We rent FPV quadcopters to flying schools and film crews. Pupils crash them almost daily, and our workshop repairs them overnight, so we need a 5-inch quadcopter frame supplied with its four motors and HD camera fitted. We add propellers, boards and battery ourselves.

1. Volume is 2,000 a year. The aim is €150 each, assembled, without the camera.
2. It flies our stock propellers: 127 mm, for an M5 stud. Each gives 14 N at full thrust and takes 0.10 N m at 30,000 rpm, with bursts of 0.19 N m. They must not touch each other or the body, even at full thrust.
3. The battery is 22.2 V and weighs up to 230 g. It straps on top. An action camera of up to 155 g straps on near the nose.
4. Without propellers and battery it must fit a case pocket 220 mm wide, 175 mm long and 45 mm deep.
5. As supplied it weighs no more than 340 g.
6. Our control boards have M3 holes 30.5 mm square. The stack is 40 mm square and 17 mm high. Video units have M2 holes 20 or 25.5 mm square and sit in the tail.
7. The HD camera is 20 mm wide, with two M2 threads 6 mm apart in each side. Its tilt must be adjustable from 15 to 40 degrees up and hold in flight, and it must be shielded from motor vibration.
8. A broken arm must be changed without soldering and without taking out the boards. A damaged rotor must come off with hand tools while its motor stays wired. One spare of each should fit any corner.
9. Screws must not shake loose.
10. It flies outdoors in dry weather, off grass and gravel.

**Design reasoning**

**What the flying asks**

Four propellers at 14 N give 56 N. With a craft of about 0.30 kg and a 0.23 kg battery, that is 56 / 0.53 = 106 m/s², so the battery presses on the deck with 24 N; I use 25 N. With the action camera aboard as well, 56 / 0.69 × 0.155 = 12.6 N; I use 13 N. Crashes load the arms far harder than flight, so quick, cheap repair matters as much as strength.

**Fitting four propellers round a body**

The propeller seats lie 5.7 mm below the deck, so the body must pass between the left and right discs.

| Layout | Result |
|---|---|
| Square X, motors 134.2 mm apart | Left and right discs are 7.2 mm apart and cut through the body |
| Square X, motors 171.8 mm apart | Body fits, but the frame is about 202 mm long; the pocket has 175 mm |
| Wide X, 171.8 mm across and 134.2 mm lengthwise | Fits: about 205 × 162 mm |

The wide X wins: 218 mm diagonal, arms 38 degrees from the cross axis. Front and rear tips clear by 134.2 − 127 = 7.2 mm. The deck edge clears the discs by 85.9 − 63.5 − 17.2 = 5.2 mm in plan.

A 210 mm diagonal saves some 2 g but leaves only 2.3 mm between the tips. A knock that uses up the arm screws' play may cut that to about 1.1 mm, propellers of 129.5 mm overlap, and blades that strike at 30,000 rpm throw splinters. At 218 mm the same knock leaves about 5.9 mm, and even those propellers clear by 134.2 − 129.5 = 4.7 mm at rest.

**Arms that can be thrown away**

A one-piece frame has fewer screws, but a broken arm then scraps the whole plate and brings the boards out. I use four separate arms between a bottom plate and a clamp plate. One shape, turned over, serves both hands.

Two M3 screws from below hold each arm, in press nuts in the clamp plate. The roots seat against one another with 0.1 mm of play, so in a crash they butt instead of leaving everything to the screws.

The worst section outside the plates is 47 mm from the middle, 12.2 mm wide and 5 mm thick. Full thrust gives 14 × 62 = 868 N mm over 50.7 mm³, or 17.1 MPa.

- Phenolic laminate, at about 110 MPa, would break there near 14 × 110 / 17.1 = 90 N at the motor. That is too little for pupils.
- Carbon laminate is strong and lighter, but its sheet price works against the €150.
- Aluminium 7075-T6 yields near 480 MPa and costs less than carbon. I take it.

**Plates: the price decides**

Carbon would also be the strongest choice for the plates, but it costs several times as much as phenolic laminate. Aluminium adds about 36 g over some 27 cm³ of plate and leaves nothing of the mass limit. Phenolic laminate it is, 2.5 mm thick, with a 2 mm deck.

**Room for the boards**

Six 28 mm standoffs carry the deck. From clamp plate to deck is 20.5 mm, or 18.5 mm above the tips of the arm screws. The board nuts are sunk into the clamp plate's underside, so an arm slides out beneath them. A window in the arm's root takes the tip of a long board screw; that screw must be backed into the plate before the arm will slide.

**A camera that tilts but does not buzz**

Screwing the camera straight to slotted side plates is simplest, but passes on all vibration. Instead it hangs between two TPU inserts in windows of the side plates. Four M2 screws run in slots that allow 10 to 45 degrees. At full thrust the 8.3 g camera pulls with 0.9 N; even at a 12 mm lever that is 11 N mm, left to friction at the screws; their grip once the TPU has crept is still to be worked out.

The side plates hook into bottom plate and deck by tabs. A cross standoff ties them at the bottom. A small brace, drawn up by one deck screw, pulls them against the deck.

**Motors whose rotors come off**

| Each rotor | Needed | Given |
|---|---|---|
| Steady torque | 0.10 N m | 18 A × 5.5 mN m/A = 0.10 N m |
| Peak torque | 0.19 N m | 35 A × 5.5 = 0.19 N m |
| Speed | 30,000 rpm loaded | 1,750 × 22.2 = 38,900 rpm unloaded |

The stator is a bought 2206 unit, 12 slots, with 14 magnets round it. The drive is direct.

Two 684 bearings sit against a web in the base. A circlip would need pliers and end play, so a screw and washer hold the shaft, reached with a 1.5 mm key through the arm's 7.8 mm hole. An O-ring between washer and lower bearing preloads both bearings with an estimated 25 N at nominal sizes, above the 14 N of thrust. The journal is a slip fit, so the rotor lifts out by hand. The bell is open for cooling and the bearings are shielded.

The rotor weighs about 14 g. Grade G6.3 at 30,000 rpm allows 14 g × 2 µm = 0.03 g mm, so each bell is balanced with putty.

**How each piece is made at 2,000 sets**

| Piece | Material | Process |
|---|---|---|
| Bottom, clamp and side plates, deck | phenolic laminate | routed; inside corners at tabs and their slots relieved for the cutter |
| Arm | aluminium 7075-T6 | routed, anodised |
| Cage brace | aluminium 6061-T6, soft enough for its press nut | routed, anodised |
| Camera inserts | TPU | moulded; straight pull, no slides |
| Standoffs | aluminium 6061-T6 | turned from hexagon bar |
| Battery pad | EPDM | cut on a steel-rule die |
| Motor base, bell top | aluminium 7075-T6 | turned, then milled |
| Flux ring | mild steel S235 | turned from tube |
| Shaft | stainless steel 420 | turned, hardened, ground |

Camera, stators, magnets, bearings, O-rings, nuts and screws are bought. The screws have thread-lock patches.

**Leads**

Three 20 AWG silicone leads leave each motor through a heat-shrink sleeve and end in a cap on the arm, ready to be lengthened to the speed controller.

**Putting it together, and taking it apart**

1. Press in the nuts. Clamp the first arm loosely, then slide in and screw the other three.
2. Push the inserts into the side plates. Fit cross standoff and camera to the right side plate and swing it into place. Add the brace, then swing the left plate shut.
3. Fit standoffs, deck and pad, then the motors.

To change an arm, take out four motor screws and lift the motor aside on its leads. Remove two arm screws and slide the arm out. If a board screw reaches into the arm, the deck comes off first, by seven screws.

**Check against the brief**

| Need | Verdict |
|---|---|
| 1 Cost | Not costed; quotes are needed before release. Phenolic plates, aluminium arms, one arm shape and bought stators serve it |
| 2 Propellers | Clearances met at rest: 7.2 mm between tips, 5.2 mm to the deck. At full thrust about 7.0 mm between tips and 5.1 mm to the deck, estimates to be tested. Studs are M5. Peak torque isn't shown: 35 A gives 0.19 N m before iron and bearing losses, so the stator must be rated for more current; speed under load is to be tested |
| 3 Loads on top | Deck about 28 MPa under 25 N; the bar between the action camera's strap slots 20 MPa, even if it took all 13 N. Both against 110 MPa; to be tested |
| 4 Pocket | Met: 205 × 162 × 41 mm in 220 × 175 × 45 mm |
| 5 Mass | With aluminium arms I estimate 304 g. Under 340 g, to be weighed |
| 6 Boards | Met: 18.5 mm of height for 17, 53.7 mm between standoffs for 40, and all three hole patterns |
| 7 Camera | Range of tilt met: 10 to 45 degrees for 15 to 40. Its hold in flight and the vibration are to be tested |
| 8 Repair | Met, with the deck off if board screws are long; one spare of each fits any corner |
| 9 Screws | To be tested |
| 10 Outdoors | Bearings shielded; grit in the open motors to be tested |

Weak spots still open:

- The phenolic plates are the crash limit. I estimate they give at about 190 N at a motor, before the arm does, and the bottom plate is the slowest piece to replace. It must become thicker or stronger within the mass limit, to a crash load to be asked of the buyer.
- Over its tolerances the O-ring's preload may fall to about 6 N. Full thrust then lifts the shaft slightly. Closer lengths or a shim must keep it above 14 N.
- The lens hood is level with the front of the side plates, which guard it from the side but not head-on. The slots let the camera go up to 4.7 mm back; if that is too little, the plates must reach further forward.

design.py (build123d, millimetres) builds the pieces and their assembly, and ends with product, the parts list, where each made piece names the folder of its shop programs. Its other words: bodies: what moves as one, the first standing still; joins: how the copies of a body hold; joints: a tree, each at 0 in the pose drawn; holds_by: the pair that keeps a setting, or hand, or load; stops: copies that meet at the end of a range; cables: drawn only; order: each copy with the way it comes from, and how far; show: about six seconds of the product at work; part_of: the larger machine; carries: the load of its use; yearly: how many are made in a year; spec: the ratings, loads, sizes and flows of such a product; drives: what moves each axis; tools: tool points with their payload; balances: it walks, flies, swims or balances. Part 1 of 2:

FILE: design.py
"""5-inch freestyle FPV quadcopter frame with four outrunner motors and an HD camera. The nose points to -y, the craft's left side to +x."""

import math

from build123d import *


# ---------------------------------------------------------------- layout
CARBON = "phenolic laminate"
CARBON_IN_BENDING = "aluminium 7075-T6"
CARBON_WITH_NUT = "aluminium 6061-T6"
WHEELBASE = 218
ARM_ANGLE = 38  # from the cross axis: a wide X for propellers of 127 mm, which clear each other by 7.2 at rest and by about 7.0 at full thrust; even 5.1 inch ones clear by 4.7 at rest
ARM_REACH = WHEELBASE / 2
PLATE_T = 2.5  # bottom plate, clamp plate, side plates and brace
ARM_T = 5
DECK_T = 2
PAD_T = 2
STANDOFF_L = 28
CAGE_W = 23.5  # between the side plates
CAGE_IN = CAGE_W / 2
CAGE_OUT = CAGE_IN + PLATE_T
BUTTON = {3: (5.7, 1.65, 2), 2.5: (4.7, 1.4, 1.5)}  # ISO 7380: head diameter, head height, key
BOTTOM_Z = BUTTON[3][1]  # the frame stands on its screw heads
FLOOR_Z = BOTTOM_Z + PLATE_T
CLAMP_Z = FLOOR_Z + ARM_T
DECK_Z = FLOOR_Z + STANDOFF_L
PAD_Z = DECK_Z + DECK_T
OVER = Rot(180, 0, 0)

# ---------------------------------------------------------------- holes
M3_CLEAR = 3.2
M3_CLOSE = 3.1  # at the arm roots
M2_CLEAR = 2.1
NUT_HOLE = 4.2
ARM_SCREWS = [(10, 10), (22, 17)]  # in one quarter
STANDOFFS = [(13, -32), (13, 26.7), (10.8, 66.5)]  # on one side: front, middle, tail
STACK = 30.5  # board stack standard 30.5 x 30.5, M3
STACK_SINK = (5.8, 0.9)  # diameter, depth: the stack nuts lie inside the clamp plate, so the boards are screwed on from above and an arm slides out under them once its stack screw is backed into the plate
STACK_NUT_DEPTH = 2  # of the hole for the nut's shank
VIDEO_Y = 46.5
VIDEO_PATTERNS = (20, 25.5)  # video transmitter standards 20 x 20 and 25.5 x 25.5, M2
RELIEF_R = 1.05  # cutter relief at the root of a tab
MORTISE_R = 0.8  # cutter relief in the corners of a slot
TAB_PLAY = 0.3  # takes up the sheet's thickness and the router's scatter
TAB_LEAD = 0.4  # rounded tab corners lead into the slots
SWING_PLAY = 0.4  # the side plates swing in over the tabs of bottom plate and brace

# ---------------------------------------------------------------- camera cage; heights count from the bottom plate's upper face
NOSE_TAB_Y, NOSE_TAB_L = -68, 6
FOOT_Y, FOOT_L = -50.5, 5.6
FOOT_SLOT = (6.5, 3.7)  # the foot turns in its slot as the side plate swings in
HOOK_Y = -60.7  # rear edge of the side plate's chin
TOP_TAB_Y, TOP_TAB_L = -52.7, 13.6
BRACE_Y, BRACE_TAB_L = -53, 6.2
BRACE_DRAW = 0.1  # the lone deck screw draws deck and brace together by this much, with about 40 N
BRACE_Z = DECK_Z - BRACE_DRAW - PLATE_T
CROSS_BAR = (-72.5, 4.1)  # it is tightened with a flat toward the camera
INSERT_AT = (-63, 14.1)
INSERT_WINDOW = [(-12.5, -6, 2.3), (5.4, -6, 7), (12.5, 6, 2.3), (-5.4, 6, 7)]
INSERT_FLANGE = 1
INSERT_SQUEEZE = 0.05  # a side: a thumb pushes the soft plug in, and flange and camera trap it
INSERT_LEAD = 0.4
INSERT_SLOT_W = 2.2
INSERT_LOWER_SLOT = [(0, 0), (2.3, -0.7), (4.7, -1)]  # from the pivot: the camera can also be set further back
INSERT_UPPER_SLOT = [(3, 5.2), (5.9, 4.8), (8.6, 3.5)]
INSERT_EYE, INSERT_EYE_D = (-8.3, -3.6), 1.3
PIVOT = (-65.2, 12)  # the lower camera screws
TILT, TILT_MIN, TILT_MAX = 30, 10, 45  # degrees up; set with the four screws slack, and held by their squeeze on the inserts

# ---------------------------------------------------------------- outlines: corners (x, y, radius) of the left half, from tail to nose
BOTTOM_HALF = [
    (0, 66, 2.2), (3.2, 71.2, 1.5), (12.8, 69.8, 3), (16.5, 61.5, 4), (16.5, 34, 40), (30.3, 17, 5), (16, 0, 3), (30.3, -17, 5), (17, -33.5, 32), (17, -53, 3),
    (CAGE_OUT, HOOK_Y + SWING_PLAY, TAB_LEAD), (CAGE_IN, HOOK_Y + SWING_PLAY, 0),
    (CAGE_IN, NOSE_TAB_Y + NOSE_TAB_L / 2, 0), (CAGE_OUT, NOSE_TAB_Y + NOSE_TAB_L / 2, TAB_LEAD), (CAGE_OUT, NOSE_TAB_Y - NOSE_TAB_L / 2, TAB_LEAD), (CAGE_IN, NOSE_TAB_Y - NOSE_TAB_L / 2, 0),
    (CAGE_IN, -74.6, 1), (0, -76.4, 15),
]
BOTTOM_WINDOWS = [
    [(0, 60.5, 2), (6.6, 49.5, 3), (6.6, 43.7, 3), (0, 38.4, 2)],
    [(0, 30.2, 2.5), (6.7, 19.2, 2), (0, 13.9, 2)],
    [(0, -14.8, 2), (8, -20.4, 2), (0, -33.8, 2.7)],
    [(0, -41.3, 2), (6.8, -46.5, 3), (6.8, -52, 3), (0, -63.2, 1.6)],
]
TAIL_SLOT_AT, TAIL_SLOT = (5.7, 67), (3.2, 1.8)  # for a tie round the antenna lead
CLAMP_HALF = [(0, 13.9, 3), (22, 26.5, 6), (31.3, 17.3, 6), (19.6, 0, 3), (31.3, -17.3, 6), (22, -26.5, 6), (0, -13.9, 3)]
TIE_SLOT_AT, TIE_SLOT, TIE_SLOT_ANGLE = (19.9, -4.8), (4.6, 1.8), -56
DECK_HALF = [
    (0, 61.6, 5), (8.8, 70.8, 2.5), (14, 70.2, 3.4), (14, 46, 70), (18.4, 27.5, 6), (16.6, 15, 40), (16.6, -12, 40), (18.7, -25.5, 6), (16.2, -38.3, 8), (17.2, -42, 4),
    (17.2, -66, 3), (12.2, -69.2, 2.6), (6.3, -59.7, 3), (2.4, -56.8, 2),
]
DECK_WINDOWS = [
    [(0, 60, 2.7), (6.8, 49.4, 3), (6.8, 44.4, 3), (0, 39.1, 2.5)],
    [(0, 30.8, 2.5), (6.6, 19.5, 2), (0, 14.7, 2)],
    [(0, -13.9, 2), (8.1, -19.8, 2), (0, -33.4, 2.7)],
]
STRAP_WINDOW = [(10, 16.3, 1.1), (3.1, 4.8, 4), (3.1, -7.3, 3), (10, -10.3, 1.3)]
CROSS_SLOTS_Y, CROSS_SLOT = (-38.8, -44.3), (12.2, 2.5)  # for an action camera's strap
PAD_HALF = [(0, 67, 5), (13, 50, 2), (13, 46, 1.5), (6.4, 36, 1.5), (9.7, 30.6, 2), (9.7, 23.4, 3.3), (13.5, 23.4, 1), (16.6, 20, 2), (16.6, -14.8, 2), (0, -39.3, 4)]
BRACE_HALF = [  # a bow tie under the deck
    (4, 4.4, 6), (CAGE_IN - 2.5, 5, 3), (CAGE_IN, 5, TAB_LEAD), (CAGE_IN, BRACE_TAB_L / 2, 0), (CAGE_OUT, BRACE_TAB_L / 2, TAB_LEAD),
    (CAGE_OUT, -BRACE_TAB_L / 2, TAB_LEAD), (CAGE_IN, -BRACE_TAB_L / 2, 0), (CAGE_IN, -5, TAB_LEAD), (CAGE_IN - 2.5, -5, 3), (4, -4.4, 6),
]
SIDE_OUTLINE = [  # (y, height, radius), all round
    (-74.3, -FLOOR_Z, 3), (-62.3, -FLOOR_Z, 2), (HOOK_Y, -2, 1), (HOOK_Y, 0, 0),
    (FOOT_Y - FOOT_L / 2, 0, 0), (FOOT_Y - FOOT_L / 2, -PLATE_T, TAB_LEAD), (FOOT_Y + FOOT_L / 2, -PLATE_T, TAB_LEAD), (FOOT_Y + FOOT_L / 2, 0.5, 1),
    (-50.8, 11, 2), (-41, STANDOFF_L, 0.5),
    (TOP_TAB_Y + TOP_TAB_L / 2, STANDOFF_L, 0), (TOP_TAB_Y + TOP_TAB_L / 2, STANDOFF_L + DECK_T, TAB_LEAD), (TOP_TAB_Y - TOP_TAB_L / 2, STANDOFF_L + DECK_T, TAB_LEAD), (TOP_TAB_Y - TOP_TAB_L / 2, STANDOFF_L, 0),
    (-67.6, STANDOFF_L, 1), (-79.3, 10, 5),
]

# ---------------------------------------------------------------- arm, along its own x from the middle of the frame
ARM_HALF = [(29, 8.3, 3), (47, 6, 60), (88, 5.2, 20), (100, 12.4, 3), (117.5, 11.2, 4)]
ARM_TIP = (131.4, 0, 5)
ROOT_W = 13
ROOT_GAP = 0.05  # to the frame's centre lines: an arm slides in until its point seats between its neighbours', and in a crash the roots butt
ROOT_WINDOWS = [  # they lighten the root between the plates, and leave it nearly as strong as it is at the outer screw; the outer one takes the tip of a stack screw
    [(2.3, 0.1, 1.6), (5.9, 4.9, 1.6), (10.9, 5.3, 1.6), (10.9, 0, 3), (14.4, -5.5, 1.6), (8.8, -5, 1.6)],
    [(17.2, 4.6, 1.6), (24.7, 4.4, 1.6), (24.7, -3, 1.6), (15.2, -4.9, 1.6), (17.2, 0, 3)],
]
MOTOR_PCD = 16  # motor mount standard 16 x 16, M3: opposite holes are 16 apart
SHAFT_HOLE_D = 7.8
GUARD_HOLE_AT, GUARD_HOLE_D = 121.3, 5.5

# ---------------------------------------------------------------- standoffs and press nuts
STANDOFF_AF = 5
STANDOFF_THREAD_L = 7.5  # at each end of a hole right through
STANDOFF_CHAMFER = 0.3
M3_CORE = 2.5
NUT_D, NUT_H = 5.6, 1.5
NUT_SHANK_D, NUT_SHANK_L = NUT_HOLE + 0.06, 1.5  # the shank's knurl, 4.7 over its crests, cuts its own splines; it is drawn plain
STACK_NUT_H, STACK_NUT_SHANK_L = 0.8, 1  # the low pattern of the same nut

# ---------------------------------------------------------------- motor 2206, 12 slots and 14 poles; heights count from the arm's upper face
GLUE = 0.02  # bond line
BEARING_ID, BEARING_OD, BEARING_W = 4, 9, 4  # 684ZZ
BEARING_RING_D, BEARING_SHIELD_D = 5.6, 7.6
BEARING_SEAT_D = BEARING_OD - 0.01  # N7
JOURNAL_D = BEARING_ID - 0.006  # g5: the bell goes in and comes off by hand, with no force through the balls
LOWER_BEARING_Z, UPPER_BEARING_Z = 2.4, 9
O_RING_CORD, O_RING_SQUEEZE = 1, 0.25  # between washer and lower bearing: it takes up the scatter of the lengths and preloads both bearings with about 25 N, more than the thrust
O_RING_BORE = 3.5  # stretched onto the journal, it stays on the inner ring's narrow face under thrust and at full speed
SHAFT_END_Z = LOWER_BEARING_Z - O_RING_CORD + O_RING_SQUEEZE  # the washer seats on the shaft's end, so the screw never clamps the bearings
UNDERCUT_W, UNDERCUT_DEPTH = 0.6, 0.1  # at the journal's shoulder and the floors of the seats: the rings bear on faces, not on fillets
LOBE_D, LOBE_H, LOBE_BLEND = 4.8, 3.2, 2.6
BASE_HUB_D = 12.2
COLUMN_D = 10.8
COLUMN_H = UPPER_BEARING_Z + BEARING_W
COLUMN_WEB_D = 7.8  # between the bearings
LEAD_IN = 0.3
STATOR_D = 22
STATOR_H, STATOR_Z = 6, 5.9
SLOTS, POLES = 12, 14
YOKE_D, TOOTH_W, SHOE_T, SLOT_MOUTH = 12.6, 1.5, 0.6, 1.2  # under the coils
COIL_R = (6.45, 10.15)
COIL_W = (3.1, 4.4)
COIL_BUILD = (0.9, 1.25)  # above and below the stack
COIL_TURNS, COIL_RIDGE = 5, 0.07
AIR_GAP = 0.2
MAGNET_W = 4.2  # two kinds in turn: seven with north toward the stator, seven with south
PUTTY = (0.9, 1.1, 3)  # width, depth, length of a dab between two magnets; the balancing machine gives its place and amount
BELL_D = 27.6
RING_Z, RING_H, RING_WALL = 5.7, 7.1, 1
RING_TOP = RING_Z + RING_H
RING_ID = BELL_D - 2 * RING_WALL
RING_LEAD, RING_SEAM = 0.2, 0.15  # chamfers inside and outside its upper edge
MAGNET_BACK_D = RING_ID - 2 * GLUE
SKIRT_D = RING_ID + 0.04  # the ring is pressed on, which centres it; the aluminium inside it grips harder as the motor warms
SKIRT_Z = 10.4  # its 14 lips space the magnets and key them to the bell
MAGNET_SEAT_W = MAGNET_W + 0.1
RIM_ID, RIM_TOP, RIM_CHAMFER = 23.4, 14, 0.4
SPOKES = 6
SPOKE_W = (2.5, 1.9)  # at the hub and at the rim
SPOKE_TOP = (16.6, 14.9)
SPOKE_CHAMFER = 0.35
WINDOW_R = 1.05
HUB_D, HUB_Z, SEAT_Z = 10.8, 14.6, 17.3
DISH = ((6.5, HUB_Z), (RIM_ID / 2, 13.8))  # the bell's underside clears the coils by 0.9
KNURL_PITCH, KNURL_DEPTH, KNURL_LINES = 1.2, 0.25, 8
STUD_D, STUD_PITCH, STUD_THREAD_L = 5, 0.8, 11  # M5 propeller shaft standard
TIP_Z, TIP_CHAMFER = 31.7, 0.6
SHAFT_SEAT_D = STUD_D + 0.03  # pressed into the bell from below
SHAFT_KNURL_L = 1.7  # next to the collar, a straight knurl takes the propeller nut's torque; the ground rest of the seat centres the bell
COLLAR_D, COLLAR_Z, SHOULDER_D = 7, 13.4, 5.4  # the collar takes the propeller nut's pull
SHAFT_BORE_D, SHAFT_BORE_L, SHAFT_MOUTH_D = 2.4, 18, 3
RETAINER_D, RETAINER_PITCH, RETAINER_L, RETAINER_THREAD_L = 2.5, 0.45, 5, 6  # the screw under the shaft keeps the bell on
WASHER = (2.7, 6, 0.5)  # ISO 7089 M2.5
SPOKE_ANGLES = (48, 58, 50, 55)

# ---------------------------------------------------------------- motor leads; distances from the motor's axis toward the middle of the frame
LEAD_D, LEAD_PITCH = 1.8, 1.9  # 20 AWG silicone wire
SHRINK_WALL = 0.4
LEAD_Z = SHRINK_WALL + 1
TAIL_R, TAIL_Z, TAIL_D = 8.6, 2.4, 1.2  # winding ends
SLEEVE = [(9.5, 7.4, 4.4), (15, 7.4, 4.2), (19.5, 6.8, 3), (22.5, 6.7, 2.8)]  # distance, width, height
CAP_FROM, CAP_TO, CAP_W = 28.5, 35.5, 6.7

# ---------------------------------------------------------------- HD camera, 20 mm standard width; z along its line of sight from the screws
CAMERA_W, CAMERA_H, CAMERA_CORNER = 20, 19.4, 3
CAMERA_FRONT = 3
CAMERA_BACK, CAMERA_COVER_T = -9, 1.5
CAMERA_SCREW_PITCH, CAMERA_THREAD_L = 6, 4.4
NECK_D, RIB_OVAL = 16.8, (16, 18.2)  # a smooth swelling runs from each petal to the body
HOOD_Z, HOOD_D, HOOD_ID = 9, 19.5, 16.6
PETAL_Z, PETAL_W = 11.7, (11, 7)
BEZEL_D, BEZEL_Z = 15.6, 8.7
BEZEL_SEAM_D, BEZEL_SEAM = 14.4, 0.2  # a groove parts the bezel's two rings
MASK_D, MASK_Z = 12.8, 7.8  # the black face round the lens
LENS_D, LENS_T, LENS_R, LENS_TOP = 7.6, 2.5, 18, 9.3
BARREL_D = 11
SENSOR_BOARD, SENSOR_Z, SOCKET_Y = (16, 16, 1), -6.5, -3


# ================================================================ sketch helpers
def outline(corners):
    """A face through corners (x, y, radius)."""
    area = sum(a[0] * b[1] - b[0] * a[1] for a, b in zip(corners, corners[1:] + corners[:1]))
    with BuildSketch() as face:
        Polygon(*[c[:2] for c in (corners if area > 0 else corners[::-1])], align=None)
        for x, y, radius in corners:
            if radius:
                fillet(face.vertices().sort_by_distance((x, y, 0))[0], radius)
    return face.sketch


def flipped(corners):
    return [(-x, *rest) for x, *rest in reversed(corners)]


def whole(half):
    """The corners of a half outline and of its mirror image."""
    return half + flipped([c for c in half if c[0]])


def symmetric(half):
    return outline(whole(half))


def both_sides(points):
    return [(side * x, y) for x, y in points for side in (1, -1)]


def four_quarters(points):
    return both_sides(points) + both_sides([(x, -y) for x, y in points])


def turned(point, angle):
    return tuple(Vector(*point).rotate(Axis.Z, angle))[:2]


def reliefs(corners, radius=RELIEF_R):
    """Dog-bones in inside corners (x, y, way to the open side in x, in y)."""
    with BuildSketch() as bones:
        with Locations([(x + dx * radius * 2 / 3, y + dy * radius * 2 / 3) for x, y, dx, dy in corners]):
            Circle(radius)
    return bones.sketch


def mortise(length, width):
    """A slot along x for a tab: T-bones on its -y side, dog-bones on the other."""
    with BuildSketch() as slot:
        Rectangle(length, width)
        with Locations(both_sides([(length / 2 - MORTISE_R, -width / 2)])):
            Circle(MORTISE_R)
        add(reliefs([(side * length / 2, width / 2, -side, -1) for side in (1, -1)], MORTISE_R))
    return slot.sketch


def section(points):
    """A half section (radius, height) to revolve about z."""
    return Plane.XZ * outline([(r, z, 0) for r, z in points])


def deck_windows():
    with BuildSketch() as windows:
        for half in DECK_WINDOWS:
            add(symmetric(half))
        add(outline(STRAP_WINDOW))
        add(outline(flipped(STRAP_WINDOW)))
    return windows.sketch


# ================================================================ frame
def make_bottom_plate():
    roots = [(HOOK_Y + SWING_PLAY, -1), (NOSE_TAB_Y + NOSE_TAB_L / 2, 1), (NOSE_TAB_Y - NOSE_TAB_L / 2, -1)]
    with BuildPart() as plate:
        with BuildSketch():
            add(symmetric(BOTTOM_HALF))
            add(reliefs([(side * CAGE_IN, y, side, way) for y, way in roots for side in (1, -1)]), mode=Mode.SUBTRACT)
            for half in BOTTOM_WINDOWS:
                add(symmetric(half), mode=Mode.SUBTRACT)
            for side in (1, -1):
                with Locations(Location((side * (CAGE_IN + PLATE_T / 2 - 0.1), FOOT_Y - 0.2), -side * 90)):
                    add(mortise(*FOOT_SLOT), mode=Mode.SUBTRACT)
            with Locations(both_sides([TAIL_SLOT_AT])):
                SlotOverall(*TAIL_SLOT, mode=Mode.SUBTRACT)
        extrude(amount=PLATE_T)
        with Locations(four_quarters(ARM_SCREWS)):
            Hole(M3_CLOSE / 2)
        with Locations(both_sides(STANDOFFS)):
            Hole(M3_CLEAR / 2)
        for pattern in VIDEO_PATTERNS:
            with Locations((0, VIDEO_Y)), GridLocations(pattern, pattern, 2, 2):
                Hole(M2_CLEAR / 2)
    return plate.part


def make_clamp_plate():
    """It lies upside down here, as it is routed."""
    with BuildPart() as plate:
        with BuildSketch():
            add(symmetric(CLAMP_HALF))
            for side in (1, -1):
                with Locations((side * TIE_SLOT_AT[0], TIE_SLOT_AT[1])):
                    SlotOverall(*TIE_SLOT, rotation=side * TIE_SLOT_ANGLE, mode=Mode.SUBTRACT)
        extrude(amount=PLATE_T)
        with Locations(four_quarters(ARM_SCREWS)):
            Hole(NUT_HOLE / 2)
        with Locations((0, 0, PLATE_T)), GridLocations(STACK, STACK, 2, 2):
            Hole(M3_CLEAR / 2)
            CounterBoreHole(NUT_HOLE / 2, STACK_SINK[0] / 2, STACK_SINK[1], STACK_NUT_DEPTH)
    return plate.part


def make_arm():
    """As it lies at the rear left; turned over, it serves the other hand."""
    slope = math.tan(math.radians(ARM_ANGLE))
    apex = turned((ROOT_GAP, ROOT_GAP), -ARM_ANGLE)
    root = [(apex[0] + ROOT_W / 2 / slope, apex[1] - ROOT_W / 2, 2), (*apex, 2), (apex[0] + ROOT_W / 2 * slope, apex[1] + ROOT_W / 2, 2)]
    with BuildPart() as arm:
        with BuildSketch():
            add(outline(root + ARM_HALF + [ARM_TIP] + [(x, -y, r) for x, y, r in reversed(ARM_HALF)]))
            for corners in ROOT_WINDOWS:
                add(outline(corners), mode=Mode.SUBTRACT)
        extrude(amount=ARM_T)
        with Locations([turned(at, -ARM_ANGLE) for at in ARM_SCREWS]):
            Hole(M3_CLOSE / 2)
        with Locations((ARM_REACH, 0)):
            Hole(SHAFT_HOLE_D / 2)
            with PolarLocations(MOTOR_PCD / 2, 4, 45):
                Hole(M3_CLEAR / 2)
        with Locations((GUARD_HOLE_AT, 0)):
            Hole(GUARD_HOLE_D / 2)
    return arm.part


def make_deck():
    with BuildPart() as deck:
        with BuildSketch():
            add(symmetric(DECK_HALF))
            add(deck_windows(), mode=Mode.SUBTRACT)
            with Locations([(0, y) for y in CROSS_SLOTS_Y]):
                SlotOverall(*CROSS_SLOT, mode=Mode.SUBTRACT)
            for side in (1, -1):
                with Locations(Location((side * (CAGE_IN + PLATE_T / 2), TOP_TAB_Y), -side * 90)):
                    add(mortise(TOP_TAB_L + TAB_PLAY, PLATE_T + TAB_PLAY), mode=Mode.SUBTRACT)
        extrude(amount=DECK_T)
        with Locations(*both_sides(STANDOFFS), (0, BRACE_Y)):
            Hole(M3_CLEAR / 2)
        with Locations((0, VIDEO_Y)), GridLocations(VIDEO_PATTERNS[0], VIDEO_PATTERNS[0], 2, 2):
            Hole(M2_CLEAR / 2)
    return deck.part


def make_side_plate():
    """Its x is the frame's y, and its y the height above the bottom plate."""
    roots = [(HOOK_Y, 0, 1, -1), (FOOT_Y - FOOT_L / 2, 0, -1, -1)] + [(TOP_TAB_Y + way * TOP_TAB_L / 2, STANDOFF_L, way, 1) for way in (1, -1)]
    with BuildPart() as plate:
        with BuildSketch():
            add(outline(SIDE_OUTLINE))
            add(reliefs(roots), mode=Mode.SUBTRACT)
            with Locations(INSERT_AT):
                add(outline(INSERT_WINDOW), mode=Mode.SUBTRACT)
            with Locations(Location((NOSE_TAB_Y, -PLATE_T / 2), 180)):
                add(mortise(NOSE_TAB_L + SWING_PLAY, PLATE_T + TAB_PLAY), mode=Mode.SUBTRACT)
            with Locations((BRACE_Y, STANDOFF_L - BRACE_DRAW - (PLATE_T + TAB_PLAY) / 2)):
                add(mortise(BRACE_TAB_L + SWING_PLAY, PLATE_T + TAB_PLAY), mode=Mode.SUBTRACT)
        extrude(amount=PLATE_T)
        with Locations(CROSS_BAR):
            Hole(M3_CLEAR / 2)
    return plate.part


def make_cage_brace():
    # pulled up by the lone deck screw, its tabs hold the side plates against the deck; both are modelled unbent
    with BuildPart() as brace:
        with BuildSketch():
            add(symmetric(BRACE_HALF))
            add(reliefs([(side * CAGE_IN, way * BRACE_TAB_L / 2, side, way) for side in (1, -1) for way in (1, -1)], MORTISE_R), mode=Mode.SUBTRACT)
        extrude(amount=PLATE_T)
        Hole(NUT_HOLE / 2)
    return brace.part


def make_battery_pad():
    with BuildPart() as pad:
        with BuildSketch():
            add(symmetric(PAD_HALF))
            add(deck_windows(), mode=Mode.SUBTRACT)
        extrude(amount=PAD_T)
    return pad.part


def make_camera_insert_left():
    """Its flange lies between camera and side plate, its plug fills the side plate's window."""
    flange_t = CAGE_IN - CAMERA_W / 2
    with BuildPart() as insert:
        with BuildSketch():
            add(outline(INSERT_WINDOW))
            offset(amount=INSERT_FLANGE)
        extrude(amount=flange_t)
        with BuildSketch(Plane.XY.offset(flange_t)):
            add(outline(INSERT_WINDOW))
            offset(amount=INSERT_SQUEEZE)
        extrude(amount=PLATE_T)
        chamfer(insert.edges().group_by(Axis.Z)[-1], INSERT_LEAD)
        with BuildSketch():
            with Locations((PIVOT[0] - INSERT_AT[0], PIVOT[1] - INSERT_AT[1])):
                SlotArc(Edge.make_circle(CAMERA_SCREW_PITCH, start_angle=90 - TILT_MAX, end_angle=90 - TILT_MIN), INSERT_SLOT_W)
                for slot in (INSERT_UPPER_SLOT, INSERT_LOWER_SLOT):
                    SlotArc(Edge.make_three_point_arc(*slot), INSERT_SLOT_W)
            with Locations(INSERT_EYE):
                Circle(INSERT_EYE_D / 2)
        extrude(amount=flange_t + PLATE_T, mode=Mode.SUBTRACT)
    return insert.part


def make_camera_insert_right():
    with BuildPart() as insert:
        add(make_camera_insert_left())
        mirror(about=Plane.YZ, mode=Mode.REPLACE)
    return insert.part


def hexagon_post(length):
    flat, corner = STANDOFF_AF / 2, STANDOFF_AF / math.sqrt(3)
    with BuildPart() as post:
        with BuildSketch():
            RegularPolygon(corner, 6)
        extrude(amount=length)
        edge = [(flat - 0.1, 0), (corner + 0.1, STANDOFF_CHAMFER)]
        revolve(section([(0, 0), *edge, *[(r, length - z) for r, z in reversed(edge)], (0, length)]), mode=Mode.INTERSECT)
        Hole(M3_CORE / 2, length)
        with Locations(Plane.XY.offset(length), Plane.XY.rotated((180, 0, 0))):
            Hole(3 / 2, STANDOFF_THREAD_L)
    return post.part


def make_standoff():
    return hexagon_post(STANDOFF_L)


def make_cross_standoff():
    return hexagon_post(CAGE_W)


# ================================================================ motor
def make_motor_base():
    hub, column, seat, web = BASE_HUB_D / 2, COLUMN_D / 2 - GLUE, BEARING_SEAT_D / 2, COLUMN_WEB_D / 2
    with BuildPart() as base:
        with BuildSketch() as star:
            Circle(hub)
            with PolarLocations(MOTOR_PCD / 2, 4, 45):
                Circle(LOBE_D / 2)
            fillet(star.vertices().filter_by(lambda v: abs(math.hypot(v.X, v.Y) - hub) < 0.01 and abs(v.Y) > 1), LOBE_BLEND)
        extrude(amount=LOBE_H)
        revolve(section([(0, LOBE_H), (hub - 0.2, LOBE_H), (hub - 0.2, STATOR_Z), (column, STATOR_Z), (column, COLUMN_H - LEAD_IN), (column - LEAD_IN / 2, COLUMN_H), (0, COLUMN_H)]))
        bore = [(seat + LEAD_IN, 0), (seat, LEAD_IN), (seat, LOWER_BEARING_Z + BEARING_W), (web, LOWER_BEARING_Z + BEARING_W), (web, UPPER_BEARING_Z), (seat, UPPER_BEARING_Z), (seat, COLUMN_H - LEAD_IN), (seat + LEAD_IN / 2, COLUMN_H)]
        revolve(section([(0, 0), *bore, (0, COLUMN_H)]), mode=Mode.SUBTRACT)
        with Locations((0, 0, LOWER_BEARING_Z + BEARING_W - UNDERCUT_W / 2), (0, 0, UPPER_BEARING_Z + UNDERCUT_W / 2)):
            Cylinder(seat + UNDERCUT_DEPTH, UNDERCUT_W, mode=Mode.SUBTRACT)
        with PolarLocations(MOTOR_PCD / 2, 4, 45):
            Hole(3 / 2)
    return base.part


def spoke_half_width(radius):
    return (SPOKE_W[0] + (SPOKE_W[1] - SPOKE_W[0]) * (radius - HUB_D / 2) / (BELL_D / 2 - HUB_D / 2)) / 2


def spoke_height(radius):
    return SPOKE_TOP[0] + (SPOKE_TOP[1] - SPOKE_TOP[0]) * (radius - HUB_D / 2) / (BELL_D / 2 - HUB_D / 2)


def between_spokes(outer_d, round_outer):
    """The opening from the spoke along x to the next, from the hub out to a diameter."""
    flank = [(r, spoke_half_width(r)) for r in (HUB_D / 4, BELL_D)]
    other = [turned((x, -y), 360 / SPOKES) for x, y in reversed(flank)]
    with BuildSketch() as opening:
        Polygon(*flank, *other, align=None)
        Circle(outer_d / 2, mode=Mode.INTERSECT)
        Circle(HUB_D / 2, mode=Mode.SUBTRACT)
        fillet(opening.vertices().filter_by(lambda v: round_outer or math.hypot(v.X, v.Y) < HUB_D), WINDOW_R)
    return opening.sketch


def make_bell():
    rim, skirt, hub, bore = BELL_D / 2, SKIRT_D / 2, HUB_D / 2, STUD_D / 2
    with BuildPart() as bell:
        revolve(section([
            (bore + LEAD_IN, HUB_Z), *DISH, (RIM_ID / 2, SKIRT_Z), (skirt - LEAD_IN / 2, SKIRT_Z), (skirt, SKIRT_Z + LEAD_IN), (skirt, RING_TOP), (rim, RING_TOP),
            (rim, RIM_TOP - RIM_CHAMFER), (rim - RIM_CHAMFER, RIM_TOP), (rim - RIM_CHAMFER, spoke_height(rim - RIM_CHAMFER)), (hub, SPOKE_TOP[0]), (hub, SEAT_Z), (bore, SEAT_Z), (bore, HUB_Z + LEAD_IN),
        ]))
        with BuildSketch(Plane.XY.offset(SKIRT_Z)), PolarLocations(0, SPOKES):
            add(between_spokes(RIM_ID, True))
        extrude(amount=SEAT_Z, mode=Mode.SUBTRACT)
        with BuildSketch(Plane.XY.offset(RIM_TOP)), PolarLocations(0, SPOKES):
            add(between_spokes(BELL_D + 4, False))
        extrude(amount=SEAT_Z, mode=Mode.SUBTRACT)
        for side in (1, -1):
            with PolarLocations(0, SPOKES):
                add(spoke_bevel(side), mode=Mode.SUBTRACT)
        with BuildSketch(Plane.XY.offset(SKIRT_Z)), PolarLocations(skirt, POLES):
            Rectangle(4, MAGNET_SEAT_W)
        extrude(amount=STATOR_Z + STATOR_H - SKIRT_Z, mode=Mode.SUBTRACT)
        for plane in (Plane.XZ, Plane.YZ):  # the cross-cut seat grips the propeller
            with BuildSketch(plane), Locations((0, SEAT_Z)), GridLocations(KNURL_PITCH, 0, KNURL_LINES, 1):
                Rectangle(KNURL_DEPTH * math.sqrt(2), KNURL_DEPTH * math.sqrt(2), rotation=45)
            extrude(amount=HUB_D, both=True, mode=Mode.SUBTRACT)
    return bell.part


def spoke_bevel(side):
    """The wedge that comes off one upper edge of the spoke along x."""
    ends = []
    for r in (HUB_D / 2 + WINDOW_R, BELL_D / 2):
        y, z = spoke_half_width(r), spoke_height(r)
        corners = [(y + 0.1, z - SPOKE_CHAMFER - 0.1), (y + 0.1, z + 0.1), (y - SPOKE_CHAMFER - 0.1, z + 0.1)]
        ends.append(Plane.YZ.offset(r) * outline([(side * u, v, 0) for u, v in corners]))
    with BuildPart() as wedge:
        loft(ends, ruled=True)
    return wedge.part


def make_flux_ring():
    outer, inner = BELL_D / 2, RING_ID / 2
    with BuildPart() as ring:
        revolve(section([(inner, RING_Z), (outer, RING_Z), (outer, RING_TOP - RING_SEAM), (outer - RING_SEAM, RING_TOP), (inner + RING_LEAD, RING_TOP), (inner, RING_TOP - RING_LEAD)]))
    return ring.part


def make_shaft():
    journal, stud, seat = JOURNAL_D / 2, STUD_D / 2, SHAFT_SEAT_D / 2
    undercut = [(journal, COLUMN_H - UNDERCUT_W), (journal - UNDERCUT_DEPTH, COLUMN_H - UNDERCUT_W), (journal - UNDERCUT_DEPTH, COLUMN_H)]
    with BuildPart() as shaft:
        revolve(section([
            (0, SHAFT_END_Z), (journal - LEAD_IN / 2, SHAFT_END_Z), (journal, SHAFT_END_Z + LEAD_IN), *undercut, (SHOULDER_D / 2, COLUMN_H), (SHOULDER_D / 2, COLLAR_Z),
            (COLLAR_D / 2, COLLAR_Z), (COLLAR_D / 2, HUB_Z), (seat, HUB_Z), (seat, SEAT_Z), (stud, SEAT_Z + LEAD_IN), (stud, TIP_Z - TIP_CHAMFER), (stud - TIP_CHAMFER, TIP_Z), (0, TIP_Z),
        ]))
        Hole((RETAINER_D - RETAINER_PITCH) / 2, 2 * TIP_Z)
        with Locations((0, 0, TIP_Z)):
            CounterSinkHole(SHAFT_BORE_D / 2, SHAFT_MOUTH_D / 2, SHAFT_BORE_L, counter_sink_angle=90)
        with Locations(Pos(0, 0, SHAFT_END_Z) * OVER):
            Hole(RETAINER_D / 2, RETAINER_THREAD_L)
    return shaft.part


def make_magnet():
    with BuildPart() as magnet:
        with BuildSketch(Plane.XY.offset(STATOR_Z)):
            Circle(MAGNET_BACK_D / 2)
            Circle(STATOR_D / 2 + AIR_GAP, mode=Mode.SUBTRACT)
            Rectangle(BELL_D, MAGNET_W, align=(Align.MIN, Align.CENTER), mode=Mode.INTERSECT)
        extrude(amount=STATOR_H)
    return magnet.part


def make_balancing_putty():
    width, depth, length = PUTTY
    with BuildPart() as dab:
        with BuildSketch(Plane.XY.offset(STATOR_Z)):
            Circle(MAGNET_BACK_D / 2)
            Circle(MAGNET_BACK_D / 2 - depth, mode=Mode.SUBTRACT)
            Rectangle(BELL_D, width, align=(Align.MIN, Align.CENTER), mode=Mode.INTERSECT)
        extrude(amount=length)
    return dab.part


def make_stator_core():
    # thirty bonded and coated laminations of 0.2, drawn as one
    with BuildPart() as core:
        with BuildSketch(Plane.XY.offset(STATOR_Z)):
            Circle(STATOR_D / 2)
            Circle(STATOR_D / 2 - SHOE_T, mode=Mode.SUBTRACT)
            with PolarLocations(STATOR_D / 2, SLOTS, 180 / SLOTS):
                Rectangle(4 * SHOE_T, SLOT_MOUTH, mode=Mode.SUBTRACT)
            with PolarLocations(0, SLOTS):
                Rectangle(STATOR_D / 2 - SHOE_T / 2, TOOTH_W, align=(Align.MIN, Align.CENTER))
            Circle(YOKE_D / 2)
            Circle(COLUMN_D / 2, mode=Mode.SUBTRACT)
        extrude(amount=STATOR_H)
    return core.part


def coil():
    with BuildPart() as turns:
        for k in range(2 * COIL_TURNS + 1):
            along, dip = k / (2 * COIL_TURNS), COIL_RIDGE * (k % 2 == 0)
            r, width, build = (a + (b - a) * along for a, b in (COIL_R, COIL_W, COIL_BUILD))
            with BuildSketch(Plane.YZ.offset(r)), Locations((0, STATOR_Z + STATOR_H / 2)):
                RectangleRounded(width - 2 * dip, STATOR_H + 2 * (build - dip), build + 0.2 - dip)
        loft(ruled=True)
        with Locations((STATOR_D / 2, 0, STATOR_Z + STATOR_H / 2)):
            Box(STATOR_D, TOOTH_W, STATOR_H, mode=Mode.SUBTRACT)
    return turns.part


def make_stator_windings():
    """Twelve coils, the crossovers under them, and three ends that point down on the -x side."""
    under = STATOR_Z - COIL_BUILD[1]
    with BuildPart() as windings:
        with PolarLocations(0, SLOTS):
            add(coil())
        revolve(section([(TAIL_R - 1.4, under - 0.3), (TAIL_R, under - 0.3), (TAIL_R, under + 0.7), (TAIL_R - 1.4, under + 0.7)]))
        for k in (-1, 0, 1):
            with Locations((TAIL_D * 0.6 - TAIL_R, k * LEAD_PITCH, TAIL_Z - TAIL_D / 2)):
                Cylinder(TAIL_D / 2, under - TAIL_Z + TAIL_D / 2, align=(Align.CENTER, Align.CENTER, Align.MIN))
    return windings.part


def make_bearing_inner():
    with BuildPart() as ring:
        revolve(section([(BEARING_ID / 2, 0), (BEARING_RING_D / 2, 0), (BEARING_RING_D / 2, BEARING_W), (BEARING_ID / 2, BEARING_W)]))
    return ring.part


def make_bearing_outer():
    half = [(BEARING_RING_D / 2 + 0.05, 0.3), (BEARING_SHIELD_D / 2, 0.3), (BEARING_SHIELD_D / 2, 0), (BEARING_OD / 2, 0)]
    with BuildPart() as ring:
        revolve(section(half + [(r, BEARING_W - z) for r, z in reversed(half)]))
    return ring.part


def make_lead_sleeve():
    with BuildPart() as sleeve:
        for wall, mode in ((0, Mode.ADD), (SHRINK_WALL, Mode.SUBTRACT)):
            for distance, width, height in SLEEVE:
                with BuildSketch(Plane.YZ.offset(-distance)), Locations((0, height / 2)):
                    RectangleRounded(width - 2 * wall, height - 2 * wall, 1.3 - wall)
            loft(ruled=True, mode=mode)
    return sleeve.part


def make_lead_cap():
    with BuildPart() as cap:
        with BuildSketch(Plane.YZ.offset(-CAP_TO)), Locations((0, LEAD_Z)):
            RectangleRounded(CAP_W, 2 * LEAD_Z, 1.3)
        extrude(amount=CAP_TO - CAP_FROM)
        fillet(cap.edges().group_by(Axis.X)[0], 1)
        with BuildSketch(Plane.YZ.offset(-CAP_FROM)), Locations((0, LEAD_Z)):
            RectangleRounded(CAP_W - 2 * SHRINK_WALL, 2 * (LEAD_Z - SHRINK_WALL), 1.3 - SHRINK_WALL)
        extrude(amount=CAP_FROM - CAP_TO + 1.2, mode=Mode.SUBTRACT)
    return cap.part


# ================================================================ camera
def make_camera_housing():
    start = CAMERA_BACK + CAMERA_COVER_T
    with BuildPart() as housing:
        with BuildSketch(Plane.XY.offset(start)):
            RectangleRounded(CAMERA_W, CAMERA_H, CAMERA_CORNER)
        extrude(amount=CAMERA_FRONT + 1 - start)
        fillet(housing.edges().group_by(Axis.Z)[-1], 1)
        revolve(section([
            (0, CAMERA_FRONT), (NECK_D / 2, CAMERA_FRONT), (NECK_D / 2, HOOD_Z - 2.8), (HOOD_D / 2, HOOD_Z - 0.8), (HOOD_D / 2, PETAL_Z), (HOOD_ID / 2 + 0.4, PETAL_Z), (HOOD_ID / 2, MASK_Z), (0, MASK_Z),
        ]))
        revolve(section([(MASK_D / 2, MASK_Z), (BEZEL_D / 2, MASK_Z), (BEZEL_D / 2 - 0.2, BEZEL_Z), (MASK_D / 2 + 0.4, BEZEL_Z), (MASK_D / 2, BEZEL_Z - 0.4)]))
        with BuildSketch(Plane.XY.offset(BEZEL_Z)):
            Circle(BEZEL_SEAM_D / 2 + BEZEL_SEAM / 2)
            Circle(BEZEL_SEAM_D / 2 - BEZEL_SEAM / 2, mode=Mode.SUBTRACT)
        extrude(amount=-BEZEL_SEAM, mode=Mode.SUBTRACT)
        with BuildSketch(Plane.XY.offset(CAMERA_FRONT)):
            Ellipse(RIB_OVAL[0] / 2, RIB_OVAL[1] / 2)
        extrude(amount=MASK_Z - 0.2 - CAMERA_FRONT)
        scallop = [(PETAL_W[1] / 2 - 0.4, PETAL_Z + 0.6, 0), (PETAL_W[0] / 2, HOOD_Z, 2), (HOOD_D, HOOD_Z, 0), (HOOD_D, PETAL_Z + 0.6, 0)]
        for corners in (scallop, flipped(scallop)):  # a petal stays above and below the lens
            extrude(Plane.XZ * outline(corners), HOOD_D, both=True, mode=Mode.SUBTRACT)
        with BuildSketch(Plane.XZ), Locations((0, HOOD_Z + 1.4)):  # catches for a lens cap
            SlotOverall(4.4, 1)
        extrude(amount=HOOD_ID / 2 + 0.7, both=True, mode=Mode.SUBTRACT)
        with Locations((0, 0, MASK_Z)):
            CounterBoreHole(BARREL_D / 2, MASK_D / 2, 0.6, MASK_Z - start)
        with BuildSketch(Plane.XY.offset(start)):
            RectangleRounded(*SENSOR_BOARD[:2], 2)
        extrude(amount=SENSOR_Z + SENSOR_BOARD[2] - start, mode=Mode.SUBTRACT)
        for side in (1, -1):
            with Locations(Plane((side * CAMERA_W / 2, 0, 0), (0, 1, 0), (side, 0, 0))), GridLocations(CAMERA_SCREW_PITCH, 0, 2, 1):
                Hole(2 / 2, CAMERA_THREAD_L)
    return housing.part


def make_camera_cover():
    with BuildPart() as cover:
        with BuildSketch(Plane.XY.offset(CAMERA_BACK)):
            RectangleRounded(CAMERA_W, CAMERA_H, CAMERA_CORNER)
        extrude(amount=CAMERA_COVER_T)
        fillet(cover.edges().group_by(Axis.Z)[0], 1)
        with BuildSketch(Plane.XY.offset(CAMERA_BACK)), Locations((0, SOCKET_Y)):
            RectangleRounded(9.2, 2.6, 0.5)  # for the video socket
        extrude(amount=CAMERA_COVER_T, mode=Mode.SUBTRACT)
    return cover.part


def make_camera_board():
    with BuildPart() as board:
        with BuildSketch(Plane.XY.offset(SENSOR_Z)):
            RectangleRounded(*SENSOR_BOARD[:2], 2)
        extrude(amount=SENSOR_BOARD[2])
        with BuildSketch(Plane.XY.offset(SENSOR_Z + SENSOR_BOARD[2])):
            Rectangle(7.6, 5.7)  # image sensor
        extrude(amount=0.8)
        with BuildSketch(Plane.XY.offset(SENSOR_Z)), Locations((0, SOCKET_Y)):
            Rectangle(8.6, 2)  # keyed socket for the video lead
            with Locations((0, 0.2)):
                Rectangle(7.4, 0.9, mode=Mode.SUBTRACT)
        extrude(amount=CAMERA_BACK + 0.3 - SENSOR_Z)
    return board.part


def make_camera_barrel():
    with BuildPart() as barrel:
        add(dome(MASK_D, MASK_Z - 0.6))
        with BuildSketch(Plane.XY.offset(MASK_Z - 0.6)):
            Circle(BARREL_D / 2)
        extrude(amount=SENSOR_Z + 3 - (MASK_Z - 0.6))
        with Locations((0, 0, LENS_TOP)):
            CounterBoreHole(LENS_D / 2 - 0.7, LENS_D / 2, LENS_T)
    return barrel.part


def make_camera_lens():
    return dome(LENS_D, LENS_TOP - LENS_T)


def dome(d, z):
    """A disc from z up to the curved face of the lens."""
    edge = LENS_TOP - LENS_R + math.sqrt(LENS_R**2 - (d / 2) ** 2)
    with BuildPart() as disc:
        with BuildSketch(Plane.XZ):
            with BuildLine():
                Polyline((0, LENS_TOP), (0, z), (d / 2, z), (d / 2, edge))
                TangentArc((0, LENS_TOP), (d / 2, edge), tangent=(1, 0))
            make_face()
        revolve()
    return disc.part


# ================================================================ fasteners
def make_button_screw(d, length):
    head_d, head_h, key = BUTTON[d]
    with BuildPart() as screw:
        with BuildSketch(Plane.XZ):
            with BuildLine():
                Polyline((key * 0.65, head_h), (0, head_h), (0, -length), (d * 0.38, -length), (d / 2, d * 0.12 - length), (d / 2, 0), (head_d / 2, 0), (head_d / 2, head_h * 0.15))
                RadiusArc((key * 0.65, head_h), (head_d / 2, head_h * 0.15), head_d * 0.55)
            make_face()
        revolve()
        with BuildSketch(Plane.XY.offset(0.35 * head_h)):
            RegularPolygon(key / 2, 6, major_radius=False)
        extrude(amount=head_h, mode=Mode.SUBTRACT)
    return screw.part

def make_camera_screw():
    with BuildPart() as screw:  # ISO 4762 M2x8
        revolve(section([(0, -8), (0.76, -8), (1, -7.76), (1, 0), (1.9, 0), (1.9, 1.8), (1.7, 2), (0, 2)]))
        with BuildSketch(Plane.XY.offset(2)):
            RegularPolygon(1.5 / 2, 6, major_radius=False)
        extrude(amount=-1.1, mode=Mode.SUBTRACT)
    return screw.part


def make_press_nut(height=NUT_H, shank=NUT_SHANK_L):
    with BuildPart() as nut:
        revolve(section([(1.5, -shank), (NUT_SHANK_D / 2 - 0.2, -shank), (NUT_SHANK_D / 2, LEAD_IN - shank), (NUT_SHANK_D / 2, 0), (NUT_D / 2, 0), (NUT_D / 2, height - 0.2), (NUT_D / 2 - 0.2, height), (1.8, height), (1.5, height - 0.3)]))
    return nut.part


def make_stack_nut():
    return make_press_nut(STACK_NUT_H, STACK_NUT_SHANK_L)


def make_preload_ring():
    cord = round(O_RING_CORD * math.sqrt((O_RING_BORE + O_RING_CORD) / (BEARING_ID + O_RING_CORD)), 2)
    with BuildPart() as ring:  # stretched onto the journal, which thins its cord, and not yet squeezed
        Torus((BEARING_ID + cord) / 2, cord / 2)
    return ring.part


def make_washer():
    with BuildPart() as washer:
        with BuildSketch():
            Circle(WASHER[1] / 2)
            Circle(WASHER[0] / 2, mode=Mode.SUBTRACT)
        extrude(amount=WASHER[2])
    return washer.part


# ================================================================ places
ROTORS = ["front left rotor", "front right rotor", "rear right rotor", "rear left rotor"]
HEADINGS = [-ARM_ANGLE, ARM_ANGLE - 180, 180 - ARM_ANGLE, ARM_ANGLE]
ARMS = [Rot(0, 0, heading) * (Pos(0, 0, FLOOR_Z) if k % 2 else Pos(0, 0, CLAMP_Z) * OVER) for k, heading in enumerate(HEADINGS)]
MOTORS = [Rot(0, 0, heading) * Pos(ARM_REACH, 0, CLAMP_Z) for heading in HEADINGS]
BELLS = [Pos(motor.position) * Rot(0, 0, angle) for motor, angle in zip(MOTORS, SPOKE_ANGLES)]
BEARINGS = [motor * Pos(0, 0, z) for motor in MOTORS for z in (LOWER_BEARING_Z, UPPER_BEARING_Z)]
CAMERA = Pos(0, PIVOT[0], FLOOR_Z + PIVOT[1]) * Rot(90 - TILT, 0, 0) * Pos(0, CAMERA_SCREW_PITCH / 2, 0)


def sideways(x, at, side):
    """On the cage at x and at (y, height), with z pointing to that side."""
    return Location(Plane((x, at[0], FLOOR_Z + at[1]), (0, side, 0), (side, 0, 0)))


if __name__ == "__main__":
    arm, side_plate, standoff, nut = make_arm(), make_side_plate(), make_standoff(), make_press_nut()
    m3x6, m3x8, m3x12, camera_screw = make_button_screw(3, 6), make_button_screw(3, 8), make_button_screw(3, 12), make_camera_screw()
    base, core, windings, sleeve, cap = make_motor_base(), make_stator_core(), make_stator_windings(), make_lead_sleeve(), make_lead_cap()
    bell, ring, shaft, magnet = make_bell(), make_flux_ring(), make_shaft(), make_magnet()
    stack_nut, putty, o_ring = make_stack_nut(), make_balancing_putty(), make_preload_ring()
    inner, outer, washer, retainer = make_bearing_inner(), make_bearing_outer(), make_washer(), make_button_screw(RETAINER_D, RETAINER_L)
    assembly = Compound(children=[
        Pos(0, 0, BOTTOM_Z) * make_bottom_plate(),  # Bottom plate-1
        *[place * arm for place in ARMS],  # Arm
        Pos(0, 0, CLAMP_Z + PLATE_T) * Rot(0, 180, 0) * make_clamp_plate(),  # Clamp plate-1
        *[Pos(x, y, CLAMP_Z + PLATE_T) * nut for x, y in four_quarters(ARM_SCREWS)],  # Press nut
        *[Pos(x, y, CLAMP_Z + STACK_SINK[1]) * OVER * stack_nut for x, y in four_quarters([(STACK / 2, STACK / 2)])],  # Stack nut
        *[Pos(x, y, BOTTOM_Z) * OVER * m3x12 for x, y in four_quarters(ARM_SCREWS)],  # Arm screw
        *[Pos(x, y, FLOOR_Z) * standoff for x, y in both_sides(STANDOFFS)],  # Standoff
        *[Pos(x, y, BOTTOM_Z) * OVER * m3x8 for x, y in both_sides(STANDOFFS)],  # Standoff screw
        *[sideways(x, (0, 0), 1) * side_plate for x in (CAGE_IN, -CAGE_OUT)],  # Side plate
        sideways(CAMERA_W / 2, INSERT_AT, 1) * make_camera_insert_left(),  # Camera insert left-1
        sideways(-CAMERA_W / 2, INSERT_AT, -1) * make_camera_insert_right(),  # Camera insert right-1
        Pos(0, BRACE_Y, BRACE_Z) * make_cage_brace(),  # Cage brace-1
        Pos(0, BRACE_Y, BRACE_Z) * OVER * nut,  # Press nut-9
        sideways(-CAGE_IN, CROSS_BAR, 1) * Rot(0, 0, -TILT_MIN) * make_cross_standoff(),  # Cross standoff-1
        *[sideways(side * CAGE_OUT, CROSS_BAR, side) * m3x8 for side in (1, -1)],  # Standoff screw
        CAMERA * make_camera_housing(),  # Camera housing-1
        CAMERA * make_camera_cover(),  # Camera cover-1
        CAMERA * make_camera_board(),  # Camera sensor board-1
        CAMERA * make_camera_barrel(),  # Camera lens barrel-1
        CAMERA * make_camera_lens(),  # Camera lens-1
        *[CAMERA * Pos(side * CAGE_OUT, way * CAMERA_SCREW_PITCH / 2, 0) * Rot(0, side * 90, 0) * camera_screw for way in (-1, 1) for side in (1, -1)],  # Camera screw
        Pos(0, 0, DECK_Z) * make_deck(),  # Deck-1
        *[Pos(x, y, PAD_Z) * m3x6 for x, y in [*both_sides(STANDOFFS), (0, BRACE_Y)]],  # Deck screw
        Pos(0, 0, PAD_Z) * make_battery_pad(),  # Battery pad-1
        *[motor * base for motor in MOTORS],  # Motor base
        *[motor * Rot(0, 0, 45 + 90 * k) * Pos(MOTOR_PCD / 2, 0, -ARM_T) * OVER * m3x8 for motor in MOTORS for k in range(4)],  # Motor screw
        *[motor * core for motor in MOTORS],  # Stator core
        *[motor * windings for motor in MOTORS],  # Stator windings
        *[place * outer for place in BEARINGS],  # Bearing outer ring
        *[place * inner for place in BEARINGS],  # Bearing inner ring
        *[place * shaft for place in BELLS],  # Motor shaft
        *[place * bell for place in BELLS],  # Bell top
        *[place * ring for place in BELLS],  # Flux ring
        *[place * Rot(0, 0, k * 360 / POLES) * magnet for place in BELLS for k in range(0, POLES, 2)],  # Magnet
        *[place * Rot(0, 0, k * 360 / POLES) * magnet for place in BELLS for k in range(1, POLES, 2)],  # Reversed magnet
        *[place * Rot(0, 0, 180 / POLES) * putty for place in BELLS],  # Balancing putty
        *[place * Pos(0, 0, (SHAFT_END_Z + LOWER_BEARING_Z) / 2) * o_ring for place in BELLS],  # Preload O-ring
        *[place * Pos(0, 0, SHAFT_END_Z - WASHER[2]) * washer for place in BELLS],  # Shaft washer
        *[place * Pos(0, 0, SHAFT_END_Z - WASHER[2]) * OVER * retainer for place in BELLS],  # Shaft screw
        *[motor * sleeve for motor in MOTORS],  # Lead sleeve
        *[motor * cap for motor in MOTORS],  # Lead cap
    ])


# ================================================================ product
def copies(name, count, group=0):
    """The names of that many copies; group counts them off motor by motor."""
    return [f"{name}-{group * count + k + 1}" for k in range(count)]


def thread(d, pitch, start, end, male=False):
    return {"male": male, "d": d, "pitch": pitch, "from": list(start), "to": list(end)}


def put(names, way, travel):
    return {"put": [names] if isinstance(names, str) else names, "from": way, "travel": travel}


UP, DOWN, LEFT, RIGHT = [0, 0, 1], [0, 0, -1], [1, 0, 0], [-1, 0, 0]
OUTWARD = [[*turned((1, 0), heading), 0] for heading in HEADINGS]
INWARD = [[*turned((-1, 0), heading), 0] for heading in HEADINGS]
CARBON_LOOK, CARBON_IN_BENDING_LOOK = "#414143 plastic", "#414143 anodised"
LOCKED = "with thread-lock patch"  # polyamide, DIN 267-28: it holds under the motors' shaking, and again after the screw has been slackened
CAMERA_UNIT = "HD FPV camera, 20 mm, with two M2 holes each side"
STATOR_UNIT = "wound brushless motor stator 2206, 12 slots, 1750 KV, 25.2 V 35 A"
MAGNET = "arc magnet N52SH, 6 x 4.2 x 1.58, nickel plated, magnetised radially"
CAMERA_PARTS = ["Camera housing-1", "Camera cover-1", "Camera sensor board-1", "Camera lens barrel-1", "Camera lens-1"]


def magnets(k):
    return copies("Magnet", POLES // 2, k) + copies("Reversed magnet", POLES // 2, k)


def rotor_parts(k):
    # the inner rings slide on the journal and go round with it; their balls, which hold them in the outer rings, are not drawn
    return [f"{name}-{k + 1}" for name in ("Motor shaft", "Bell top", "Flux ring", "Balancing putty", "Preload O-ring", "Shaft washer", "Shaft screw")] + magnets(k) + copies("Bearing inner ring", 2, k)


def motor_joins(k):
    """The glue is a two-part epoxy for 150 C that cures at room temperature, so that no stress is locked in."""
    n = k + 1
    return [
        [f"Motor shaft-{n}", f"Bell top-{n}", "press"], [f"Stator core-{n}", f"Motor base-{n}", "glue"],
        [f"Flux ring-{n}", f"Bell top-{n}", "press"],  # with retaining compound on its 80 mm2 of lap too
        *[[part, f"Flux ring-{n}", "glue"] for part in [*magnets(k), f"Balancing putty-{n}"]],
        *[[magnet, f"Bell top-{n}", "glue"] for magnet in magnets(k)],  # between the lips: the magnets tie ring and bell together
        *[[ring, f"Motor base-{n}", "press"] for ring in copies("Bearing outer ring", 2, k)],  # with retaining compound too, for the column grows when hot
    ]


def motor_steps(k):
    n = k + 1
    lower, upper = zip(copies("Bearing outer ring", 2, k), copies("Bearing inner ring", 2, k))
    return [
        {"group": f"bell {n}", "steps": [
            {"put": [f"Bell top-{n}"]}, put(f"Motor shaft-{n}", DOWN, 25), put(f"Flux ring-{n}", DOWN, 15),
            put(copies("Magnet", POLES // 2, k), DOWN, 15), put(copies("Reversed magnet", POLES // 2, k), DOWN, 15),
            put(f"Balancing putty-{n}", DOWN, 10),  # the cured bell is spun on its journal and balanced to ISO 21940 G6.3 at 30,000 rpm: 0.03 g mm at most
        ]},
        {"group": f"retainer {n}", "steps": [{"put": [f"Shaft screw-{n}"]}, put(f"Shaft washer-{n}", UP, 8)]},  # the washer rides in on the screw's head
        {"group": f"motor {n}", "steps": [
            {"put": [f"Motor base-{n}"]}, put(list(lower), DOWN, 10), put(list(upper), UP, 10), put([f"Stator core-{n}", f"Stator windings-{n}"], UP, 15),
            put(f"@bell {n}", UP, 20), put(f"Preload O-ring-{n}", DOWN, 8), put(f"@retainer {n}", DOWN, 12),  # the O-ring goes on dry, and its stretch keeps it on the shaft's end
        ]},
        put(f"@motor {n}", UP, 15), put(copies("Motor screw", 4, k), DOWN, 12), put(f"Lead sleeve-{n}", INWARD[k], 15), put(f"Lead cap-{n}", INWARD[k], 8),
    ]


def arm_screws(k):
    """The two screws of an arm."""
    places = zip(copies("Arm screw", 8), four_quarters(ARM_SCREWS))
    return [name for name, (x, y) in places if x * MOTORS[k].position.X > 0 and y * MOTORS[k].position.Y > 0]


def side_plate_swing(side):
    """A side plate stands its foot in the bottom plate, and swings shut over the tabs of nose and brace."""
    lean = math.radians(30)
    turn = {"at": [side * CAGE_OUT, FOOT_Y - 0.5, FLOOR_Z], "axis": [0, side * math.sin(lean), side * math.cos(lean)], "angle": 13.5}
    return {"turn": turn, "path": [[side * 0.2, 0, PLATE_T + 0.7], [side * 20, 0, 0]]}


def lead(k, phase):
    # each is soldered to its winding end under a small sleeve of its own, which is not drawn
    points = [(TAIL_R - 0.2, TAIL_Z), (SLEEVE[2][0], LEAD_Z), (CAP_TO - 1.3, LEAD_Z)]
    return {"d": LEAD_D, "finish": "black rubber", "through": [["frame", list((MOTORS[k] * Pos(-r, phase * LEAD_PITCH, z)).position), INWARD[k]] for r, z in points]}


product = {
    "name": "5-inch FPV quadcopter frame with motors and camera",
    "yearly": 2000,
    "pieces": {
        "Bottom plate": {"folder": "bottom_plate", "material": CARBON, "finish": CARBON_LOOK},
        "Arm": {"folder": "arm", "material": CARBON_IN_BENDING, "finish": CARBON_IN_BENDING_LOOK},
        "Clamp plate": {"folder": "clamp_plate", "material": CARBON, "finish": CARBON_LOOK},
        "Deck": {"folder": "deck", "material": CARBON, "finish": CARBON_LOOK},
        "Side plate": {"folder": "side_plate", "material": CARBON, "finish": CARBON_LOOK},
        "Cage brace": {"folder": "cage_brace", "material": CARBON_WITH_NUT, "finish": CARBON_IN_BENDING_LOOK},
        "Battery pad": {"folder": "battery_pad", "material": "rubber EPDM", "finish": "#555557 rubber"},
        "Camera insert left": {"folder": "camera_insert_left", "material": "TPU", "finish": "#353537 plastic"},
        "Camera insert right": {"folder": "camera_insert_right", "material": "TPU", "finish": "#353537 plastic"},
        "Standoff": {"folder": "standoff", "material": "aluminium 6061-T6", "finish": "black anodised"},
        "Cross standoff": {"folder": "cross_standoff", "material": "aluminium 6061-T6", "finish": "black anodised"},
        "Motor base": {"folder": "motor_base", "material": "aluminium 7075-T6", "finish": "#d8344f anodised"},
        "Bell top": {"folder": "bell_top", "material": "aluminium 7075-T6", "finish": "#d8344f anodised"},
        "Flux ring": {"folder": "flux_ring", "material": "mild steel S235", "finish": "#3f4042 paint"},
        "Motor shaft": {"folder": "motor_shaft", "material": "stainless steel 420", "finish": "stainless steel"},
        "Stator core": {"bought": STATOR_UNIT, "material": "electrical steel", "finish": "#3d4a2a paint", "grams": 7},
        "Stator windings": {"bought": STATOR_UNIT, "material": "copper", "finish": "#e0922f copper", "grams": 5},
        "Magnet": {"bought": f"{MAGNET}, north inside", "material": "neodymium", "finish": "nickel", "grams": 0.3},
        "Reversed magnet": {"bought": f"{MAGNET}, south inside, marked with a dot", "material": "neodymium", "finish": "nickel", "grams": 0.3},
        "Balancing putty": {"bought": "two-part epoxy balancing putty", "material": "epoxy", "finish": "#2f55a4 plastic", "grams": 0.01},
        "Preload O-ring": {"bought": f"ORING {O_RING_BORE}x{O_RING_CORD}, 90 Shore A", "material": "rubber FKM", "finish": "black rubber"},
        "Bearing outer ring": {"bought": "BEARING 684"},
        "Bearing inner ring": {"bought": "BEARING 684"},
        "Shaft washer": {"bought": "ISO7089 M2.5", "material": "brass", "finish": "brass"},
        "Shaft screw": {"bought": f"ISO7380 M2.5x5 {LOCKED}", "finish": "blackened steel"},
        "Lead sleeve": {"bought": "heat-shrink tube 6 mm, 13 long", "material": "polyolefin", "finish": "#3a3a3c rubber", "grams": 0.1},
        "Lead cap": {"bought": "heat-shrink end cap 6 mm", "material": "polyolefin", "finish": "#3a3a3c rubber", "grams": 0.1},
        "Press nut": {"bought": "broaching press nut M3, knurled shank, for a 4.2 hole", "material": "steel", "finish": "zinc steel", "grams": 0.3, "threads": [thread(3, 0.5, (0, 0, NUT_H), (0, 0, -NUT_SHANK_L))]},
